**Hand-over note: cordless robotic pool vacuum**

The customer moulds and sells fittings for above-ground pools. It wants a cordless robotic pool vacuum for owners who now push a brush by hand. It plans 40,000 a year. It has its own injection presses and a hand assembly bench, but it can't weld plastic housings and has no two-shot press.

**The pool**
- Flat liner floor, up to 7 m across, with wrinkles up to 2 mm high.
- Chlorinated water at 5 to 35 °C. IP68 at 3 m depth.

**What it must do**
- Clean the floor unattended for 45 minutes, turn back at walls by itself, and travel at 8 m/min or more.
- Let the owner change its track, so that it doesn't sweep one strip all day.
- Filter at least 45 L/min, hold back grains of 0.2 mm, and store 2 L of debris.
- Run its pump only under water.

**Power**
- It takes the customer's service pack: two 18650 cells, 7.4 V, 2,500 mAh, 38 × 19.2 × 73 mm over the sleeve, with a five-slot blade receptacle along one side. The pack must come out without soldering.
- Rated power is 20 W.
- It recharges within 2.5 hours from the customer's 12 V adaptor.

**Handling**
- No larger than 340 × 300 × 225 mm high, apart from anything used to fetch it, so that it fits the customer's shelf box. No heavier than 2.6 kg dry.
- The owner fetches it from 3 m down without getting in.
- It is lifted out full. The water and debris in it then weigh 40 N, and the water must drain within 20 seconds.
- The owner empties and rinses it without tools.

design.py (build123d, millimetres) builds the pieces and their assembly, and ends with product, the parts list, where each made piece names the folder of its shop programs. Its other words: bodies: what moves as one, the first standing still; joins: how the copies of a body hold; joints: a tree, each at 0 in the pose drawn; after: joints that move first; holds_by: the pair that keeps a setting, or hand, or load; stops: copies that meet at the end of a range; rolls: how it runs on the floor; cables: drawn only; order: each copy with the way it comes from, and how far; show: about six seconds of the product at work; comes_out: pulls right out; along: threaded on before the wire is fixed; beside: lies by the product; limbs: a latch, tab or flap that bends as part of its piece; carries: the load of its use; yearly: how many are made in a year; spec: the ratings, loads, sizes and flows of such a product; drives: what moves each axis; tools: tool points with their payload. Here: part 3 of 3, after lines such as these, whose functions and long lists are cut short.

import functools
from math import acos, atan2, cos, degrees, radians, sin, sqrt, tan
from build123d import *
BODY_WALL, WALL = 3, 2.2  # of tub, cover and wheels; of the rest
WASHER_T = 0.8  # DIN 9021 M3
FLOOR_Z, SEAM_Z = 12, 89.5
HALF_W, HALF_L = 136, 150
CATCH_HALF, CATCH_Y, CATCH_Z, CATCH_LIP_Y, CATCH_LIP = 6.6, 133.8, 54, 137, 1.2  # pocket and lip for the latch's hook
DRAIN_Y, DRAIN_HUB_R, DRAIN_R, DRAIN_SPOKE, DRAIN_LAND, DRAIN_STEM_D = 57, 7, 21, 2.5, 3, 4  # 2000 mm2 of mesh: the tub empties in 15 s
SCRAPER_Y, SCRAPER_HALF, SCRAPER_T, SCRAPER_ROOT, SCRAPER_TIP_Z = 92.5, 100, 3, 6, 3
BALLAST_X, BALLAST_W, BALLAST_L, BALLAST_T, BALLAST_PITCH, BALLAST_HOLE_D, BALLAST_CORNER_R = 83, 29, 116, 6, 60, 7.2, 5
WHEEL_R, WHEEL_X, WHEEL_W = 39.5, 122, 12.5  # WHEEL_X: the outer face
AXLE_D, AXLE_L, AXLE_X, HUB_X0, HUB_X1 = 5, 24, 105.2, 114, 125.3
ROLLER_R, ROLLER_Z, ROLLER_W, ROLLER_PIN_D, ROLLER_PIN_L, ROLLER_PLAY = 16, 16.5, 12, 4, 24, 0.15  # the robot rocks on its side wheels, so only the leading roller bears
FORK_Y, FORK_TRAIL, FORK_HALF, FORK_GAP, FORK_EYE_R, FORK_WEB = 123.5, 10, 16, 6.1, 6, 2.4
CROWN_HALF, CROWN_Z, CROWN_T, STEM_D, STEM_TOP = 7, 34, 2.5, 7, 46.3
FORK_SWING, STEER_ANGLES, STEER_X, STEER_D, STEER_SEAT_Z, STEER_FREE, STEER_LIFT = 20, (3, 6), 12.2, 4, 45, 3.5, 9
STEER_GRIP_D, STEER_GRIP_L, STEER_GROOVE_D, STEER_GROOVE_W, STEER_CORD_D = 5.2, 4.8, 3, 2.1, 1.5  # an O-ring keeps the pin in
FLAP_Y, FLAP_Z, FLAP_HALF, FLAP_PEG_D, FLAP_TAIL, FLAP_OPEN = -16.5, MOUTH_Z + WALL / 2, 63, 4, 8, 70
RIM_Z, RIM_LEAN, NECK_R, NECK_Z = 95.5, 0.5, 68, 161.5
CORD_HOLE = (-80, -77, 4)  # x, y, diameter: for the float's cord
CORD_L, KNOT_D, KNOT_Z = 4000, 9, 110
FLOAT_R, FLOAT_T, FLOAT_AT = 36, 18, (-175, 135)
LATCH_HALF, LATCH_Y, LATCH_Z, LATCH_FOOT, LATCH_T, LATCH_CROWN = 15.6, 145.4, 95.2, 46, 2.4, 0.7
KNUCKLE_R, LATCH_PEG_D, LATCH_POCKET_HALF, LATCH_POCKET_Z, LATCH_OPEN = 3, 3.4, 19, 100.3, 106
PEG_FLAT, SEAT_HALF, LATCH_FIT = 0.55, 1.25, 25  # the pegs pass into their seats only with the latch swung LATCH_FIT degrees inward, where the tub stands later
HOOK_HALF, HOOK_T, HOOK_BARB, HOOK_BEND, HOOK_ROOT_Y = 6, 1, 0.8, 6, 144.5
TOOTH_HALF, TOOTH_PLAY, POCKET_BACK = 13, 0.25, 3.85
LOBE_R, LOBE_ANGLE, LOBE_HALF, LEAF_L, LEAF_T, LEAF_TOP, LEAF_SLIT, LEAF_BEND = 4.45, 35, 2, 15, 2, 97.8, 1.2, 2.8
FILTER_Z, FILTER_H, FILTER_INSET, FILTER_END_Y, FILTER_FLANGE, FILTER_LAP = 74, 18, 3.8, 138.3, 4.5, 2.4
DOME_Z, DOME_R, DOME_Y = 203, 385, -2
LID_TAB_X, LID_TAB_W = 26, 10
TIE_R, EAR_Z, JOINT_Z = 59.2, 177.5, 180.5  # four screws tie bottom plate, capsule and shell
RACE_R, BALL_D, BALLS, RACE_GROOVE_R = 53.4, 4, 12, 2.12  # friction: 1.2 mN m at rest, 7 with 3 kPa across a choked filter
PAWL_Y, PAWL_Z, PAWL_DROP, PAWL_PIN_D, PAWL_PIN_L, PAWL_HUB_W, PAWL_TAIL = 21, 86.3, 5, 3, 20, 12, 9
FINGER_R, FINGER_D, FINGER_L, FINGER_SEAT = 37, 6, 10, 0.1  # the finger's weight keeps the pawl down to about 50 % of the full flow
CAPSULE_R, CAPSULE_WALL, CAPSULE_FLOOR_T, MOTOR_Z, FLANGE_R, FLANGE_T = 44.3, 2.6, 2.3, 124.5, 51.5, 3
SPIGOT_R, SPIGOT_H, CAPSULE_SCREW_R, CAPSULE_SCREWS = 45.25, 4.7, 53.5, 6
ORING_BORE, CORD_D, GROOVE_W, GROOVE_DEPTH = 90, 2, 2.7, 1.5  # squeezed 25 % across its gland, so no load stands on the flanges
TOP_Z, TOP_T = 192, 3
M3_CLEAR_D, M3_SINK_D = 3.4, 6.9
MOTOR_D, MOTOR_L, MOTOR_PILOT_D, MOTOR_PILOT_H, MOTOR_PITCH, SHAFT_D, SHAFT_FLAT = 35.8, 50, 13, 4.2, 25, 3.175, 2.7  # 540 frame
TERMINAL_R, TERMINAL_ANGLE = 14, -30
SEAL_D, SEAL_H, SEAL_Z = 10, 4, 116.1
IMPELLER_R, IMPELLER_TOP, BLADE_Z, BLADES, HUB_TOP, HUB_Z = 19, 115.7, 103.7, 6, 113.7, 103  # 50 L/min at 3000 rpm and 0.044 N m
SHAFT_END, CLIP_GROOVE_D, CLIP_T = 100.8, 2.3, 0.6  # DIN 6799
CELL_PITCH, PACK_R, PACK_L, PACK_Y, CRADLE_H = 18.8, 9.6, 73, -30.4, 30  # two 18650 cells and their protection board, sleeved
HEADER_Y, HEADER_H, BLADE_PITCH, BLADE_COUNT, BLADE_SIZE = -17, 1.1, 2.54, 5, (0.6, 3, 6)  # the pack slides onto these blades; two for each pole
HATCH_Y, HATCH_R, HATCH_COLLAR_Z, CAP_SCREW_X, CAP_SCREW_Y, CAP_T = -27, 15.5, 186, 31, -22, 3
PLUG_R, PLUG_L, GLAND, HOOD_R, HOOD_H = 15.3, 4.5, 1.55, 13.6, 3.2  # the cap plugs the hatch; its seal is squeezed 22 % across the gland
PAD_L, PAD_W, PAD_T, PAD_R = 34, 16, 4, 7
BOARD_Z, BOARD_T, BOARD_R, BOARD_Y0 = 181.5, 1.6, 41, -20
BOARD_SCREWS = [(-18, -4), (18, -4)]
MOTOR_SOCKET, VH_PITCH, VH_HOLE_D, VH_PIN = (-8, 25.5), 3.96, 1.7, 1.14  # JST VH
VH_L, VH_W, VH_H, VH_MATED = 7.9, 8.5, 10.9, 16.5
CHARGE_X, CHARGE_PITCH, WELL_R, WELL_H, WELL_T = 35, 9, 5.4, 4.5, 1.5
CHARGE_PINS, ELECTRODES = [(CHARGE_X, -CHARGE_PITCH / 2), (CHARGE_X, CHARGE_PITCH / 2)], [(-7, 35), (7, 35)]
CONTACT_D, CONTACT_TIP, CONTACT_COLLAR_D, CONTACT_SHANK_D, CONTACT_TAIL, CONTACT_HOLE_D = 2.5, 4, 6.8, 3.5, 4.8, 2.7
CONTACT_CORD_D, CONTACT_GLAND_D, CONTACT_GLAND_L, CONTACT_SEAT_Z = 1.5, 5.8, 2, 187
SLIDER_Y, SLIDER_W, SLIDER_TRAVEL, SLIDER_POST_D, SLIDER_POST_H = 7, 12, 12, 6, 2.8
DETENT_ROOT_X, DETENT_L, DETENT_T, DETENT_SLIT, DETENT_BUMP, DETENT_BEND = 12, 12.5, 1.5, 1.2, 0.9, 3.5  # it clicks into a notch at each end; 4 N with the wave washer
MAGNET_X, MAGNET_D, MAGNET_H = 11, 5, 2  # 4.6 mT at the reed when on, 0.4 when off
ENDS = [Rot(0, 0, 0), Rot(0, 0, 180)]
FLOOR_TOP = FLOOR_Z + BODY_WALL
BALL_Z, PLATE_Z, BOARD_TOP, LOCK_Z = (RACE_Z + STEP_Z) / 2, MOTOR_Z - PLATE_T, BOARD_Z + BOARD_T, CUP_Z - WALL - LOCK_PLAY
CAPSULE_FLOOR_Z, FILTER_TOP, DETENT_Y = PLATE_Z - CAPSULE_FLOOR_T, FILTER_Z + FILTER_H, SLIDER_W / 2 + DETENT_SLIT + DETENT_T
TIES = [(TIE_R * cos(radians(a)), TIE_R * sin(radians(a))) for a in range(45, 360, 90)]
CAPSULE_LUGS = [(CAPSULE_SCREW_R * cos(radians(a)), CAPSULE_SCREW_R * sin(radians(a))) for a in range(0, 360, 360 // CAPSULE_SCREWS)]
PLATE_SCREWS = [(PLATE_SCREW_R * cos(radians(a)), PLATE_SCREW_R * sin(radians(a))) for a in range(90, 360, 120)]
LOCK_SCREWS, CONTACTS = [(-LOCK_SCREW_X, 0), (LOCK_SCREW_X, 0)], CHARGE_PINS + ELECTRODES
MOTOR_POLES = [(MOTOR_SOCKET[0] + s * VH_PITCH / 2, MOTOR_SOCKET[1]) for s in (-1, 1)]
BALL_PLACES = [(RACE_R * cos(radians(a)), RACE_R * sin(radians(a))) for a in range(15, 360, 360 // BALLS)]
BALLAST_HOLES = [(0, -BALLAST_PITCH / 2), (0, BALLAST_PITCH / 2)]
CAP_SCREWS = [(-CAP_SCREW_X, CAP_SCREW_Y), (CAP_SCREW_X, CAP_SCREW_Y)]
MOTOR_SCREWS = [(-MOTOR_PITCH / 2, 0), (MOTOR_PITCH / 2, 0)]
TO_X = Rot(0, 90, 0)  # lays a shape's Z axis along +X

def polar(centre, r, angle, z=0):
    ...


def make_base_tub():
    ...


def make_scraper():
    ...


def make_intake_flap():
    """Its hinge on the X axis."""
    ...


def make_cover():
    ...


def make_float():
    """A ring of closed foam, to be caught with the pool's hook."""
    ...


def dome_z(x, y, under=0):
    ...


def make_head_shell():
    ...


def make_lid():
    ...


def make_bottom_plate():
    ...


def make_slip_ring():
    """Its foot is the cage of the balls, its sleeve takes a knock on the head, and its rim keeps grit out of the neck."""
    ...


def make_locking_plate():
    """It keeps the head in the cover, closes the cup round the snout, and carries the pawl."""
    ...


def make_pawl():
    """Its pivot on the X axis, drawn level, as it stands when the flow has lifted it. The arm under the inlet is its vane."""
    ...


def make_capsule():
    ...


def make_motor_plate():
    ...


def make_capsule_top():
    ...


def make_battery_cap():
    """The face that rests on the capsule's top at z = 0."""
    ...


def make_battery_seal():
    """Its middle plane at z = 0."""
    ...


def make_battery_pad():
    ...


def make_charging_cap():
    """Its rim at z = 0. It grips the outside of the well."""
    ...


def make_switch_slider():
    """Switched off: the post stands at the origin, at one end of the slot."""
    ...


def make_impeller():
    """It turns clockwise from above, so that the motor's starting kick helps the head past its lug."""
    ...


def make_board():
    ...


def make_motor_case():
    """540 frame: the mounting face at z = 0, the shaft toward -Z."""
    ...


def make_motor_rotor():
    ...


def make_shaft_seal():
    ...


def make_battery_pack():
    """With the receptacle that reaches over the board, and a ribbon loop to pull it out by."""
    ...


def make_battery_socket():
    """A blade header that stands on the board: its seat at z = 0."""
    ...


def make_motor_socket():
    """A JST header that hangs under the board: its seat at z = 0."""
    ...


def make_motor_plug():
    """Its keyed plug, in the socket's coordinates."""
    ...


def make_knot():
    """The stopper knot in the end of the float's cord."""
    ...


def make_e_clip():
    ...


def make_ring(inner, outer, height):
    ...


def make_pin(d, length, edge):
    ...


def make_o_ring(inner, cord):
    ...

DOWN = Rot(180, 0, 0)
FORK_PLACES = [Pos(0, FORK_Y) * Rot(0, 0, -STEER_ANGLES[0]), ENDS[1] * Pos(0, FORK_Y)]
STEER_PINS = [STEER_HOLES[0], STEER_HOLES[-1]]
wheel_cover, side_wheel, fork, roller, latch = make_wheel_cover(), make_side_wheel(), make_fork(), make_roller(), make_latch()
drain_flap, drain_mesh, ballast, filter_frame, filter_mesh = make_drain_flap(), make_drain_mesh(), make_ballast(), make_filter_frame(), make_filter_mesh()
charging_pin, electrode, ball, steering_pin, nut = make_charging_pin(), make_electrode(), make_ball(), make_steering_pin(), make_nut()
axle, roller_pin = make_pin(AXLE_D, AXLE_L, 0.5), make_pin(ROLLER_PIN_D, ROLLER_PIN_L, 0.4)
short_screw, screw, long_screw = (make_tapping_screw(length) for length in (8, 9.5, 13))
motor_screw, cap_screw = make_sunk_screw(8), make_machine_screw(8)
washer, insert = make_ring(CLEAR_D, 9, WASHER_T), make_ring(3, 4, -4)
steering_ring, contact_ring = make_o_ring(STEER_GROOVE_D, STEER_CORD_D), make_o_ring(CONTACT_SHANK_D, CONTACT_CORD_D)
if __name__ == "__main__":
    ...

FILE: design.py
    ballast_posts = [end * Pos(BALLAST_X + x, y, FLOOR_TOP + BALLAST_T) for end in ENDS for x, y in BALLAST_HOLES]
    slider_top, on_pawl = TOP_Z + SLIDER_POST_H, Pos(0, PAWL_Y, PAWL_Z) * Rot(PAWL_DROP, 0, 0)
    assembly = Compound(children=[
        Location() * make_base_tub(),  # Base tub-1
        Location() * make_cover(),  # Cover-1
        *[end * Pos(0, LATCH_Y, LATCH_Z) * latch for end in ENDS],  # Latch
        *[end * wheel_cover for end in ENDS],  # Wheel cover
        *[end * Pos(WHEEL_X, 0, WHEEL_R) * TO_X * side_wheel for end in ENDS],  # Side wheel
        *[end * Pos(AXLE_X, 0, WHEEL_R) * TO_X * axle for end in ENDS],  # Wheel axle
        *[place * fork for place in FORK_PLACES],  # Fork
        *[place * Pos(0, FORK_TRAIL, ROLLER_Z) * TO_X * roller for place in FORK_PLACES],  # Roller
        *[place * Pos(-ROLLER_PIN_L / 2, FORK_TRAIL, ROLLER_Z) * TO_X * roller_pin for place in FORK_PLACES],  # Roller pin
        *[end * Pos(0, FORK_Y, STEM_TOP) * washer for end in ENDS],  # Fork washer
        *[end * Pos(0, FORK_Y, STEM_TOP + WASHER_T) * screw for end in ENDS],  # Fork screw
        *[Pos(x, y, STEER_SEAT_Z) * steering_pin for x, y in STEER_PINS],  # Steering pin
        *[Pos(x, y, STEER_SEAT_Z - STEER_GRIP_L / 2) * steering_ring for x, y in STEER_PINS],  # Steering O-ring
        Pos(0, SCRAPER_Y, FLOOR_Z) * make_scraper(),  # Scraper-1
        Pos(0, FLAP_Y, FLAP_Z) * make_intake_flap(),  # Intake flap-1
        *[end * Pos(0, DRAIN_Y, FLOOR_Z) * drain_flap for end in ENDS],  # Drain flap
        *[end * Pos(0, DRAIN_Y, FLOOR_TOP) * drain_mesh for end in ENDS],  # Drain mesh
        *[end * Pos(BALLAST_X, 0, FLOOR_TOP) * ballast for end in ENDS],  # Ballast
        *[place * washer for place in ballast_posts],  # Ballast washer
        *[place * Pos(0, 0, WASHER_T) * short_screw for place in ballast_posts],  # Ballast screw
        *[end * Pos(0, 0, FILTER_Z) * filter_frame for end in ENDS],  # Filter frame
        *[end * Pos(0, 0, FILTER_Z) * filter_mesh for end in ENDS],  # Filter mesh
        Pos(*CORD_HOLE[:2], KNOT_Z) * make_knot(),  # Cord knot-1
        Pos(*FLOAT_AT, FLOAT_T / 2) * make_float(),  # Float-1
        Location() * make_slip_ring(),  # Slip ring-1
        *[Pos(x, y, BALL_Z) * ball for x, y in BALL_PLACES],  # Ball
        Location() * make_head_shell(),  # Head shell-1
        Location() * make_lid(),  # Lid-1
        Location() * make_bottom_plate(),  # Bottom plate-1
        *[Pos(x, y, EAR_Z - 2.5) * DOWN * long_screw for x, y in TIES],  # Head screw
        Location() * make_locking_plate(),  # Locking plate-1
        *[Pos(x, y, LOCK_Z - WALL) * DOWN * short_screw for x, y in LOCK_SCREWS],  # Locking screw
        on_pawl * make_pawl(),  # Pawl-1
        on_pawl * Pos(0, -PAWL_Y - FINGER_R, FINGER_SEAT) * make_pin(FINGER_D, FINGER_L, 0.4),  # Pawl finger-1
        Pos(-PAWL_PIN_L / 2, PAWL_Y, PAWL_Z) * TO_X * make_pin(PAWL_PIN_D, PAWL_PIN_L, 0.3),  # Pawl pin-1
        Location() * make_capsule(),  # Capsule-1
        Location() * make_capsule_top(),  # Capsule top-1
        Pos(0, 0, JOINT_Z + GROOVE_W / 2) * make_o_ring(ORING_BORE, CORD_D),  # Capsule O-ring-1
        *[Pos(x, y, JOINT_Z + FLANGE_T) * screw for x, y in CAPSULE_LUGS],  # Capsule screw
        Pos(0, 0, SEAL_Z) * make_shaft_seal(),  # Shaft seal-1
        Pos(0, 0, MOTOR_Z) * make_motor_case(),  # Motor case-1
        Pos(0, 0, MOTOR_Z) * make_motor_rotor(),  # Motor rotor-1
        Pos(0, 0, PLATE_Z) * make_motor_plate(),  # Motor plate-1

        *[Pos(x, y, PLATE_Z + M3_SINK_D / 2 - 3.36) * DOWN * motor_screw for x, y in MOTOR_SCREWS],  # Motor screw
        *[Pos(x, y, MOTOR_Z) * long_screw for x, y in PLATE_SCREWS],  # Plate screw
        Location() * make_impeller(),  # Impeller-1
        Pos(0, 0, HUB_Z - CLIP_T) * make_e_clip(),  # Impeller clip-1
        Pos(0, PACK_Y, PLATE_Z) * make_battery_pack(),  # Battery pack-1
        Pos(0, 0, TOP_Z - GROOVE_W + CORD_D / 2) * make_battery_seal(),  # Battery seal-1
        Pos(0, 0, TOP_Z) * make_battery_cap(),  # Battery cap-1
        Pos(0, PACK_Y, TOP_Z + HOOD_H - PAD_T) * make_battery_pad(),  # Battery pad-1
        *[Pos(x, y, TOP_Z) * insert for x, y in CAP_SCREWS],  # Insert
        *[Pos(x, y, TOP_Z + CAP_T) * cap_screw for x, y in CAP_SCREWS],  # Cap screw
        Pos(0, 0, BOARD_Z) * make_board(),  # Board-1
        *[Pos(x, y, BOARD_Z) * DOWN * short_screw for x, y in BOARD_SCREWS],  # Board screw
        Pos(0, HEADER_Y, BOARD_TOP) * make_battery_socket(),  # Battery socket-1
        Pos(*MOTOR_SOCKET, BOARD_Z) * make_motor_socket(),  # Motor socket-1
        Pos(*MOTOR_SOCKET, BOARD_Z) * make_motor_plug(),  # Motor plug-1
        *[Pos(x, y, TOP_Z) * charging_pin for x, y in CHARGE_PINS],  # Charging pin
        *[Pos(x, y, TOP_Z) * electrode for x, y in ELECTRODES],  # Electrode
        *[Pos(x, y, TOP_Z - CONTACT_GLAND_L / 2) * contact_ring for x, y in CONTACTS],  # Contact O-ring
        *[Pos(x, y, BOARD_Z) * DOWN * nut for x, y in CONTACTS],  # Contact nut
        Pos(CHARGE_X, 0, TOP_Z + 0.5) * make_charging_cap(),  # Charging cap-1
        Pos(0, SLIDER_Y, TOP_Z) * make_switch_slider(),  # Switch slider-1
        Pos(MAGNET_X, SLIDER_Y, TOP_Z + 0.2) * make_pin(MAGNET_D, MAGNET_H, 0.15),  # Magnet-1
        Pos(0, SLIDER_Y, TOP_Z + WALL + 0.05) * make_ring(SLIDER_POST_D + 0.3, 9.8, 0.5),  # Wave washer-1
        Pos(0, SLIDER_Y, slider_top) * washer,  # Slider washer-1
        Pos(0, SLIDER_Y, slider_top + WASHER_T) * short_screw,  # Slider screw-1
    ])


# ================================================================ product
def made(name, material, finish, **more):
    return {name: {"folder": name.lower().replace(" ", "_"), "material": material, "finish": finish, **more}}


def copies(name, count):
    return [f"{name}-{k + 1}" for k in range(count)]


def put(names, way=None, travel=None, **more):
    return {"put": names if isinstance(names, list) else [names], **({"from": way, "travel": travel} if way else {}), **more}


def cable(d, finish, body, *points):
    return {"d": d, "finish": finish, "through": [[body, list(at), list(way)] for at, way in points]}


def pole(k):
    """Where wire k leaves the motor's plug, downward."""
    return (*MOTOR_POLES[k], BOARD_Z - VH_MATED)


def terminal(k):
    return tuple(polar((0, 0), TERMINAL_R + 0.3, radians(TERMINAL_ANGLE + 180 * k), MOTOR_Z + MOTOR_L + 3))


GREY, MID_GREY, DARK, STEEL = "#a6a9ad plastic", "#8a8a88 plastic", "#303338 plastic", {"material": "stainless steel 316", "finish": "stainless steel"}
UP, DN = [0, 0, 1], [0, 0, -1]
WIDE_WASHER = {"bought": "DIN 9021 M3 washer A4, 3.2 x 9 x 0.8", **STEEL}
MOTOR = {"bought": "brushed DC motor 540, 7.4 V 20 W, 3000 rpm, stainless shaft 3.175 with flat and clip groove", "material": "steel", "finish": "zinc steel"}
PLUG = {"material": "PA6", "finish": "white plastic", "grams": 1}
CONTACT_THREAD = {"threads": [{"male": True, "d": CONTACT_D, "pitch": 0.45, "from": [0, 0, BOARD_TOP - TOP_Z - CONTACT_TAIL], "to": [0, 0, BOARD_TOP - TOP_Z - 0.7]}]}
CONTACT_NAMES = [*copies("Charging pin", 2), *copies("Electrode", 2)]
FORK_TURNS = [radians(-STEER_ANGLES[0]), radians(180)]
CORD_X, CORD_Y, FLOAT_EDGE = *CORD_HOLE[:2], (FLOAT_AT[0], FLOAT_AT[1] - FLOAT_R)
SIDES = [("right", 1, 1), ("left", 2, -1)]
TIPS = [("front", 1, 1), ("rear", 2, -1)]

product = {
    "name": "Cordless robotic pool vacuum",
    "yearly": 40000,
    "pieces": {
        **made("Base tub", "ABS", GREY), **made("Cover", "ABS", GREY), **made("Wheel cover", "ABS", GREY),
        **made("Head shell", "ABS", GREY), **made("Lid", "ABS", GREY), **made("Bottom plate", "ABS", "#4a505e plastic"),
        **made("Latch", "acetal (POM)", MID_GREY), **made("Fork", "acetal (POM)", MID_GREY), **made("Steering pin", "acetal (POM)", MID_GREY),
        **made("Side wheel", "PP", "#a3a5a3 plastic"), **made("Roller", "TPU", "#3fa9e0 plastic"),
        **made("Scraper", "TPE", "#55585a plastic"), **made("Intake flap", "TPU", MID_GREY), **made("Drain flap", "silicone", MID_GREY),
        **made("Ballast", "mild steel S235", "black paint"),
        **made("Filter frame", "PP", "#3fa9e0 plastic"), **made("Float", "foam", "#2f9fdc foam"), **made("Motor plate", "mild steel S235", "zinc steel"),
        **made("Filter mesh", "fabric", "white fabric"), **made("Drain mesh", "fabric", "white fabric"),  # woven polyester with 180 micron openings, drawn as closed sheets
        **made("Slip ring", "acetal (POM)", "black plastic"), **made("Locking plate", "acetal (POM)", "white plastic"), **made("Pawl", "acetal (POM)", "white plastic"),
        **made("Capsule", "ABS", DARK), **made("Capsule top", "ABS", "clear"), **made("Battery cap", "ABS", DARK),
        **made("Battery seal", "silicone", "#c8452c rubber"), **made("Battery pad", "foam", "black foam"), **made("Charging cap", "silicone", "#3fa9e0 rubber"),
        **made("Charging pin", "brass C260", "gold", **CONTACT_THREAD), **made("Electrode", "stainless steel 316", "stainless steel", **CONTACT_THREAD),
        **made("Switch slider", "ABS", "#3fa9e0 plastic"), **made("Impeller", "PP-GF30", "black plastic"), **made("Board", "FR4", "green"),
        "Motor case": {**MOTOR, "grams": 110, "threads": [{"male": False, "d": 3, "pitch": 0.5, "from": [x, y, 0], "to": [x, y, 3]} for x, y in MOTOR_SCREWS]},
        "Motor rotor": {**MOTOR, "grams": 60},
        "Shaft seal": {"bought": "twin-lip shaft seal 3.175 x 10 x 4 NBR", "material": "rubber NBR", "finish": "black rubber", "grams": 0.5},
        "Capsule O-ring": {"bought": f"ORING {ORING_BORE}x{CORD_D}", "material": "silicone"},
        "Battery pack": {"bought": "lithium-ion battery pack 2S 18650, 7.4 V 2500 mAh, with protection circuit, thermistor, 5-slot blade receptacle and pull ribbon",
                         "material": "cells in a PVC sleeve", "finish": "blue plastic", "grams": 100},
        "Battery socket": {"bought": "blade battery header, 5 blades of 7 A, two for each pole", **PLUG},
        "Motor socket": {"bought": "JST B2P-VH header 10 A", **PLUG}, "Motor plug": {"bought": "JST VHR-2N plug 10 A", **PLUG},
        "Contact O-ring": {"bought": f"ORING {CONTACT_SHANK_D}x{CONTACT_CORD_D}", "material": "silicone"},
        "Contact nut": {"bought": "ISO4032 M2.5", **STEEL},  # sealed with a drop of locking varnish
        "Cord knot": {"bought": f"braided polypropylene cord {CORD_HOLE[2]} x {CORD_L}, knotted", "material": "PP", "finish": "white fabric", "grams": 1},
        "Ball": {"bought": f"BALL {BALL_D}", **STEEL}, "Impeller clip": {"bought": f"DIN6799 {CLIP_GROOVE_D}", **STEEL},
        "Steering O-ring": {"bought": f"ORING {STEER_GROOVE_D}x{STEER_CORD_D}", "material": "silicone"},
        "Magnet": {"bought": f"MAGNET {MAGNET_D}x{MAGNET_H}"}, "Insert": {"bought": "INSERT M3x4"}, "Wave washer": {"bought": "light wave spring washer 6.3 x 9.8 x 0.12, 1.2 free, 4 N at 0.5", **STEEL},
        "Wheel axle": {"bought": f"ISO2338 {AXLE_D}x{AXLE_L}", **STEEL},
        # the knurl of these three stands 0.1 proud and bites into the plastic; it is drawn plain
        "Roller pin": {"bought": f"knurled pin {ROLLER_PIN_D} x {ROLLER_PIN_L}, one end knurled", **STEEL},
        "Pawl pin": {"bought": f"knurled pin {PAWL_PIN_D} x {PAWL_PIN_L}, one end knurled", **STEEL},
        "Pawl finger": {"bought": f"knurled pin {FINGER_D} x {FINGER_L}, one end knurled", **STEEL},
        "Motor screw": {"bought": "ISO10642 M3x8", **STEEL},  # bought with a locking patch on the thread
        "Cap screw": {"bought": "ISO7045 M3x8", **STEEL},
        **{f"{name} washer": WIDE_WASHER for name in ("Fork", "Ballast", "Slider")},
        **{f"{name} screw": {"bought": f"TAPPING 2.9x{length}", **STEEL} for name, length in
           (("Ballast", 8), ("Board", 8), ("Slider", 8), ("Fork", 9.5), ("Locking", 8), ("Capsule", 9.5), ("Head", 13), ("Plate", 13))},
    },
    "bodies": {
        # the cover lifts off once the latches are open; slip ring and balls go round at half the head's speed
        "base": ["Base tub-1", "Cover-1", "Slip ring-1", *copies("Ball", BALLS)],
        "head": ["Bottom plate-1", "Head shell-1", "Lid-1", *copies("Head screw", 4), "Locking plate-1", *copies("Locking screw", 2), "Pawl pin-1", "Capsule-1", "Capsule top-1", "Capsule O-ring-1",
                 *copies("Capsule screw", CAPSULE_SCREWS), "Shaft seal-1", "Motor case-1", "Motor plate-1", *copies("Motor screw", 2), *copies("Plate screw", 3), "Battery pack-1", "Battery seal-1", "Battery cap-1",
                 "Battery pad-1", *copies("Insert", 2), *copies("Cap screw", 2), "Board-1", *copies("Board screw", 2), "Battery socket-1", "Motor socket-1", "Motor plug-1",
                 *CONTACT_NAMES, *copies("Contact O-ring", 4), *copies("Contact nut", 4), "Charging cap-1", "Wave washer-1", "Slider washer-1", "Slider screw-1"],
        "impeller": ["Motor rotor-1", "Impeller-1", "Impeller clip-1"],
        "pawl": ["Pawl-1", "Pawl finger-1"],
        "switch": ["Switch slider-1", "Magnet-1"],
        "intake flap": ["Intake flap-1"],
        **{f"{side} wheel": [f"Side wheel-{k}"] for side, k, _ in SIDES},
        **{f"{tip} fork": [f"Fork-{k}", f"Roller pin-{k}", f"Fork washer-{k}", f"Fork screw-{k}"] for tip, k, _ in TIPS},
        **{f"{tip} roller": [f"Roller-{k}"] for tip, k, _ in TIPS},
        **{f"{tip} steering pin": [f"Steering pin-{k}", f"Steering O-ring-{k}"] for tip, k, _ in TIPS},
        **{f"{tip} latch": [f"Latch-{k}"] for tip, k, _ in TIPS},
    },
    "joins": [
        *([f"Roller pin-{k}", f"Fork-{k}", "press"] for k in (1, 2)), ["Pawl pin-1", "Locking plate-1", "press"], ["Pawl finger-1", "Pawl-1", "press"],
        ["Scraper-1", "Base tub-1", "press"], *([f"{name}-{k}", "Base tub-1", "snap"] for name in ("Drain flap", "Wheel cover") for k in (1, 2)),
        *([f"Filter frame-{k}", f"Filter mesh-{k}", "overmould"] for k in (1, 2)), *([f"Drain mesh-{k}", "Base tub-1", "glue"] for k in (1, 2)),
        ["Lid-1", "Head shell-1", "snap"],  # a thumb on its front frees it
        ["Impeller-1", "Motor rotor-1", "press"],  # a light push fit: the flat drives it and the clip keeps it on
        ["Shaft seal-1", "Capsule-1", "press"], ["Charging cap-1", "Capsule top-1", "press"], *([name, "Capsule top-1", "press"] for name in CONTACT_NAMES),
        *([name, "Capsule top-1", "press"] for name in copies("Insert", 2)),  # knurled, and melted in
        ["Magnet-1", "Switch slider-1", "glue"],  # potted in epoxy
        ["Battery pad-1", "Battery cap-1", "glue"], ["Battery socket-1", "Board-1", "solder"], ["Motor socket-1", "Board-1", "solder"],
        ["Motor plug-1", "Motor socket-1", "press"], ["Battery pack-1", "Battery socket-1", "press"],  # spring contacts grip the pins and blades
    ],
    "joints": [
        # the jet turns the head, and holds the lifted pawl against a lug of the cover; with the pump off it is free
        {"name": "head", "type": "hinge", "on": "base", "moves": "head", "at": [0, 0, NECK_Z], "axis": UP, "holds_by": "load"},
        {"name": "impeller", "type": "hinge", "on": "head", "moves": "impeller", "at": [0, 0, MOTOR_Z], "axis": UP},
        {"name": "pawl", "type": "hinge", "on": "head", "moves": "pawl", "at": [0, PAWL_Y, PAWL_Z], "axis": [-1, 0, 0], "range": [0, PAWL_DROP], "holds_by": "load"},
        {"name": "switch", "type": "slide", "on": "head", "moves": "switch", "at": [0, SLIDER_Y, TOP_Z], "axis": [1, 0, 0], "range": [0, SLIDER_TRAVEL],
         "after": {"switch detent": DETENT_BEND}, "holds_by": ["Wave washer-1", "Switch slider-1"]},
        {"name": "intake flap", "type": "hinge", "on": "base", "moves": "intake flap", "at": [0, FLAP_Y, FLAP_Z], "axis": [1, 0, 0], "range": [0, FLAP_OPEN], "holds_by": "load"},
        *({"name": f"{side} wheel", "type": "hinge", "on": "base", "moves": f"{side} wheel", "at": [s * (HUB_X0 + HUB_X1) / 2, 0, WHEEL_R], "axis": [1, 0, 0]} for side, _, s in SIDES),
        *({"name": f"{tip} steering pin", "type": "slide", "on": "base", "moves": f"{tip} steering pin", "at": [*STEER_PINS[k - 1], STEER_SEAT_Z], "axis": UP, "range": [0, STEER_LIFT], "comes_out": True,
           "holds_by": [f"Steering O-ring-{k}", "Base tub-1"]} for tip, k, _ in TIPS),
        *({"name": f"{tip} fork", "type": "hinge", "on": "base", "moves": f"{tip} fork", "at": [0, s * FORK_Y, STEER_SEAT_Z], "axis": UP, "range": [way * FORK_SWING + STEER_ANGLES[0] * (s > 0) for way in (-1, 1)],
           "after": {f"{tip} steering pin": STEER_FREE}, "holds_by": [f"Steering pin-{k}", f"Fork-{k}"]} for tip, k, s in TIPS),
        *({"name": f"{tip} roller", "type": "hinge", "on": f"{tip} fork", "moves": f"{tip} roller", "at": [-FORK_TRAIL * sin(turn), s * FORK_Y + FORK_TRAIL * cos(turn), ROLLER_Z], "axis": [s * cos(turn), s * sin(turn), 0]}
          for (tip, _, s), turn in zip(TIPS, FORK_TURNS)),
        # a pull of 20 N at the latch's foot bends the hook by its own ramp; no finger presses the hook
        *({"name": f"{tip} latch", "type": "hinge", "on": "base", "moves": f"{tip} latch", "at": [0, s * LATCH_Y, LATCH_Z], "axis": [s, 0, 0], "range": [0, LATCH_OPEN],
           "after": {f"{tip} hook": HOOK_BEND, f"{tip} leaf": LEAF_BEND}, "holds_by": [f"Latch-{k}", "Base tub-1"]} for tip, k, s in TIPS),
    ],
    "limbs": [
        *({"name": f"{tip} hook", "of": f"Latch-{k}", "box": [[-HOOK_HALF - 1, CATCH_Y - LATCH_Y - 1, CATCH_Z - LATCH_Z - 5], [HOOK_HALF + 1, HOOK_ROOT_Y - LATCH_Y, CATCH_Z - LATCH_Z + 2]],
           "at": [0, s * HOOK_ROOT_Y, CATCH_Z - 1.5], "axis": [s, 0, 0], "range": [0, HOOK_BEND]} for tip, k, s in TIPS),
        *({"name": f"{tip} leaf", "of": "Cover-1", "box": [[s * x, s * (LATCH_Y - POCKET_BACK + y), z] for x, y, z in ((-LEAF_L, -LEAF_T - 0.6, SEAM_Z), (LOBE_HALF + 1, 0.5, LEAF_TOP + 0.5))[::s]],
           "at": [-s * LEAF_L, s * (LATCH_Y - POCKET_BACK - LEAF_T / 2), LATCH_Z], "axis": DN, "range": [0, LEAF_BEND]} for tip, _, s in TIPS),
        {"name": "switch detent", "of": "Switch slider-1", "box": [[DETENT_ROOT_X - DETENT_L - 2, DETENT_Y - DETENT_T - 0.3, -0.5], [DETENT_ROOT_X, DETENT_Y + 1.5, WALL + 0.5]],
         "at": [DETENT_ROOT_X, SLIDER_Y + DETENT_Y - DETENT_T / 2, TOP_Z + 1], "axis": UP, "range": [0, DETENT_BEND]},
    ],
    "stops": [
        {"joint": "pawl", "at": 0, "between": ["Pawl-1", "Locking plate-1"]}, {"joint": "pawl", "at": PAWL_DROP, "between": ["Pawl-1", "Locking plate-1"]},
        {"joint": "switch", "at": 0, "between": ["Switch slider-1", "Capsule top-1"]}, {"joint": "switch", "at": SLIDER_TRAVEL, "between": ["Switch slider-1", "Capsule top-1"]},
        {"joint": "intake flap", "at": 0, "between": ["Intake flap-1", "Base tub-1"]}, {"joint": "intake flap", "at": FLAP_OPEN, "between": ["Intake flap-1", "Base tub-1"]},
        *({"joint": f"{tip} latch", "at": LATCH_OPEN, "between": [f"Latch-{k}", "Cover-1"]} for tip, k, _ in TIPS),
        *({"joint": f"{tip} steering pin", "at": 0, "between": [f"Steering pin-{k}", "Base tub-1"]} for tip, k, _ in TIPS),
        *({"joint": f"{tip} fork", "at": way * FORK_SWING + STEER_ANGLES[0] * (s > 0), "between": [f"Fork-{k}", "Base tub-1"]} for tip, k, s in TIPS for way in (-1, 1)),
    ],
    # The pump is the only drive: 7.4 V, 2.7 A, 3000 rpm, 50 L/min. Its jet pushes the robot at 10 m/min and turns the head.
    # When the board's motion sensor feels a wall, the pump pauses and the pawl drops. At 35 % flow the jet takes the head past its lug (2.6 mN m against 1.2);
    # the sensor sees it turn, and only then does full flow lift the pawl for the other lug.
    "drives": [{"joint": "impeller", "by": ["Motor case-1", "Motor rotor-1"], "rated": 0.045, "peak": 0.15, "speed": 18000}],
    "tools": [{"on": "Base tub-1", "at": [0, 0, FLOOR_Z], "payload_kg": 0.3}],  # the mouth, and the weight of 2 L of debris under water
    "rolls": {"along": [0, 1, 0], "wheels": [*([f"{side} wheel", f"Side wheel-{k}"] for side, k, _ in SIDES), *([f"{tip} roller", f"Roller-{k}"] for tip, k, _ in TIPS)]},
    # Rails: VBAT 7.4 V from the pack's blades on J1 (2.7 A running, 8 A at the start, 9 A stalled), through the 4 A time-lag fuse F1; +3V3 20 mA from U2, behind the reed switch SW1 and its inrush resistor R18.
    # Charge: 12 V from the charging pins on J3 and J4, through D2 and the charger U3: 1.5 A, ended at 8.4 V, and held off by the pack's thermistor outside 0 to 50 C.
    # Motor: MOSFET Q1 with shunt R1 and freewheel diode D1, on J2, 18 AWG. Sensors on the board: motion U4, motor temperature R13; the water electrodes are nutted to J5 and J6.
    # The slider's magnet works SW1; open, it takes the supply off the controller and Q1's gate is pulled low. No brake, encoder or stop button. No wire crosses the swivel.
    "cables": [
        cable(1.8, "red plastic", "head", (pole(0), DN), ((-16, 28, 154), (-1, 0, 0)), ((-25, 18, 168), (0, -0.4, 1)), (terminal(1), (0.87, -0.5, 0))),
        cable(1.8, "black plastic", "head", (pole(1), DN), ((12, 25, 138), (1, -0.5, 0)), ((27, -8, 165), (0, -0.3, 1)), (terminal(0), (-0.87, 0.5, 0))),
        # the float's cord, drawn much shorter than its 4 m
        cable(CORD_HOLE[2], "white fabric", "base", ((CORD_X, CORD_Y, KNOT_Z - KNOT_D / 2), UP), ((CORD_X, CORD_Y, 121), UP), ((CORD_X - 22, CORD_Y + 6, 131), (-1, 0.3, -0.3)), ((-145, -35, 70), (-0.1, 0.5, -1)),
              ((-160, 30, 2.1), (-0.2, 1, 0)), ((FLOAT_EDGE[0], FLOAT_EDGE[1] - FLOAT_T - 6, 2.1), (0, 1, 0)), ((FLOAT_EDGE[0], FLOAT_EDGE[1] - FLOAT_T / 2 + 1, FLOAT_T / 2 - 3), (0, 1, 0.5))),
    ],
    "beside": ["Float-1"],
    # The motor's plug goes in with the top held above the capsule; here it comes without its leads
    "order": [
        *({"group": f"{tip} steering pin", "steps": [put(f"Steering pin-{k}"), put(f"Steering O-ring-{k}", DN, 12)]} for tip, k, _ in TIPS),
        {"group": "board", "steps": [put("Board-1"), put("Battery socket-1", UP, 20), put("Motor socket-1", DN, 20)]},
        {"group": "capsule top", "steps": [
            put("Capsule top-1"), put([*copies("Insert", 2), *copies("Contact O-ring", 4)], UP, 25), put(CONTACT_NAMES, UP, 25), put("@board", DN, 25),
            put([*copies("Board screw", 2), *copies("Contact nut", 4)], DN, 25), put("Motor plug-1", DN, 25)]},
        {"group": "battery cap", "steps": [put("Battery cap-1"), put("Battery pad-1", DN, 10)]},
        {"group": "slider", "steps": [put("Switch slider-1"), put("Magnet-1", DN, 10)]},
        {"group": "motor", "steps": [put("Motor plate-1"), put(["Motor case-1", "Motor rotor-1"], UP, 35), put(copies("Motor screw", 2), DN, 35)]},
        {"group": "capsule", "steps": [
            put("Capsule-1"), put("Shaft seal-1", UP, 80), put("@motor", UP, 95), put(copies("Plate screw", 3), UP, 85),
            put("Capsule O-ring-1", UP, 15), put("@capsule top", UP, 30), put(copies("Capsule screw", CAPSULE_SCREWS), UP, 30), put("Impeller-1", DN, 25), put("Impeller clip-1", [-1, 0, 0], 25),
            put("Battery pack-1", UP, 85), put("Battery seal-1", UP, 15), put("@battery cap", UP, 15), put(copies("Cap screw", 2), UP, 20),
            put("@slider", UP, 15), put("Wave washer-1", UP, 12), put("Slider washer-1", UP, 12), put("Slider screw-1", UP, 18), put("Charging cap-1", UP, 15)]},
        {"group": "head", "steps": [
            put("Bottom plate-1"), put("@capsule", UP, 95), put("Head shell-1", UP, 45), put(copies("Head screw", 4), DN, 105),
            put("Lid-1", turn={"at": [0, 65, dome_z(LID_TAB_X, 65, WALL)], "axis": [-1, 0, 0], "angle": 11}, path=[[0, -4, 0], [0, 0, 30]])]},
        {"group": "pawl", "steps": [put("Pawl-1"), put("Pawl finger-1", [0, -sin(radians(PAWL_DROP)), cos(radians(PAWL_DROP))], 15)]},
        {"group": "locking plate", "steps": [put("Locking plate-1"), put("@pawl", DN, 25), put("Pawl pin-1", [1, 0, 0], 35)]},
        *({"group": f"{tip} castor", "steps": [put(f"Fork-{k}"), put(f"Roller-{k}", DN, 30), put(f"Roller pin-{k}", [cos(turn), sin(turn), 0], 35)]} for (tip, k, _), turn in zip(TIPS, FORK_TURNS)),
        *({"group": f"{tip} filter", "steps": [put(f"Filter mesh-{k}"), put(f"Filter frame-{k}", UP, 10)]} for tip, k, _ in TIPS),
        {"group": "filters", "steps": [put("@front filter"), put("@rear filter", [0, -1, 0], 15)]},
        {"group": "cover", "steps": [
            put("Cover-1"), put("Cord knot-1", in_place="tied"), put("Slip ring-1", UP, 25), put(copies("Ball", BALLS), UP, 25), put("@head", UP, 80), put("@locking plate", DN, 25), put(copies("Locking screw", 2), DN, 35),
            *(put(f"Latch-{k}", turn={"at": [0, s * LATCH_Y, LATCH_Z], "axis": [s, 0, 0], "angle": -LATCH_FIT}, path=[[0, 0, PEG_FLAT], [0, 45 * s, 0]]) for _, k, s in TIPS)]},
        put("Base tub-1"), put("Scraper-1", DN, 20), put(copies("Drain mesh", 2), UP, 85), put(copies("Drain flap", 2), DN, 25),
        *(put(f"{name}-{k}", [s, 0, 0], 45) for _, k, s in SIDES for name in ("Wheel axle", "Side wheel", "Wheel cover")),
        put(copies("Ballast", 2), UP, 85), put(copies("Ballast washer", 4), UP, 80), put(copies("Ballast screw", 4), UP, 85),
        *(put(f"@{tip} castor", DN, 45) for tip, _, _ in TIPS), put(copies("Fork washer", 2), UP, 55), put(copies("Fork screw", 2), UP, 60), *(put(f"@{tip} steering pin", UP, 65) for tip, _, _ in TIPS),
        put("Intake flap-1", UP, 60), put("@filters", UP, 25),
        put("@cover", UP, 60),  # its latches stand open for this, and are shut last
        put("Float-1", UP, 25),
    ],
    "show": [
        {"move": {"switch detent": DETENT_BEND}, "seconds": 0.1},
        {"move": {"switch": SLIDER_TRAVEL}, "seconds": 0.2},
        {"move": {"switch detent": 0, "impeller": -720, "intake flap": FLAP_OPEN, "pawl": PAWL_DROP}, "seconds": 0.4},
        {"move": {"impeller": -3600, "roll": -260}, "seconds": 1.6},
        {"move": {"intake flap": 0, "pawl": 0}, "seconds": 0.3},
        {"move": {"impeller": -5400, "head": 180, "intake flap": 35}, "seconds": 1.3},
        {"move": {"impeller": -6120, "intake flap": FLAP_OPEN, "pawl": PAWL_DROP}, "seconds": 0.4},
        {"move": {"impeller": -9000, "roll": 0}, "seconds": 1.6},
    ],
    "carries": [{"on": ["Base tub-1"], "newtons": 40}],  # the tub full of water, at the pool's edge
    "spec": {"size": [2 * HALF_W, 2 * HALF_L, DOME_Z], "grams": 2300,
             "volts": 7.4, "watts": 20, "ip": 68, "run_hours": 0.75,
             "loads": [{"joint": "impeller", "newton_metres": 0.15}],  # stalled on a twig
             "flows": [{"of": "water", "in": [0, 0, FLOOR_Z + 2], "out": [0, 90, 176], "open": {"intake flap": FLAP_OPEN}}]},
}
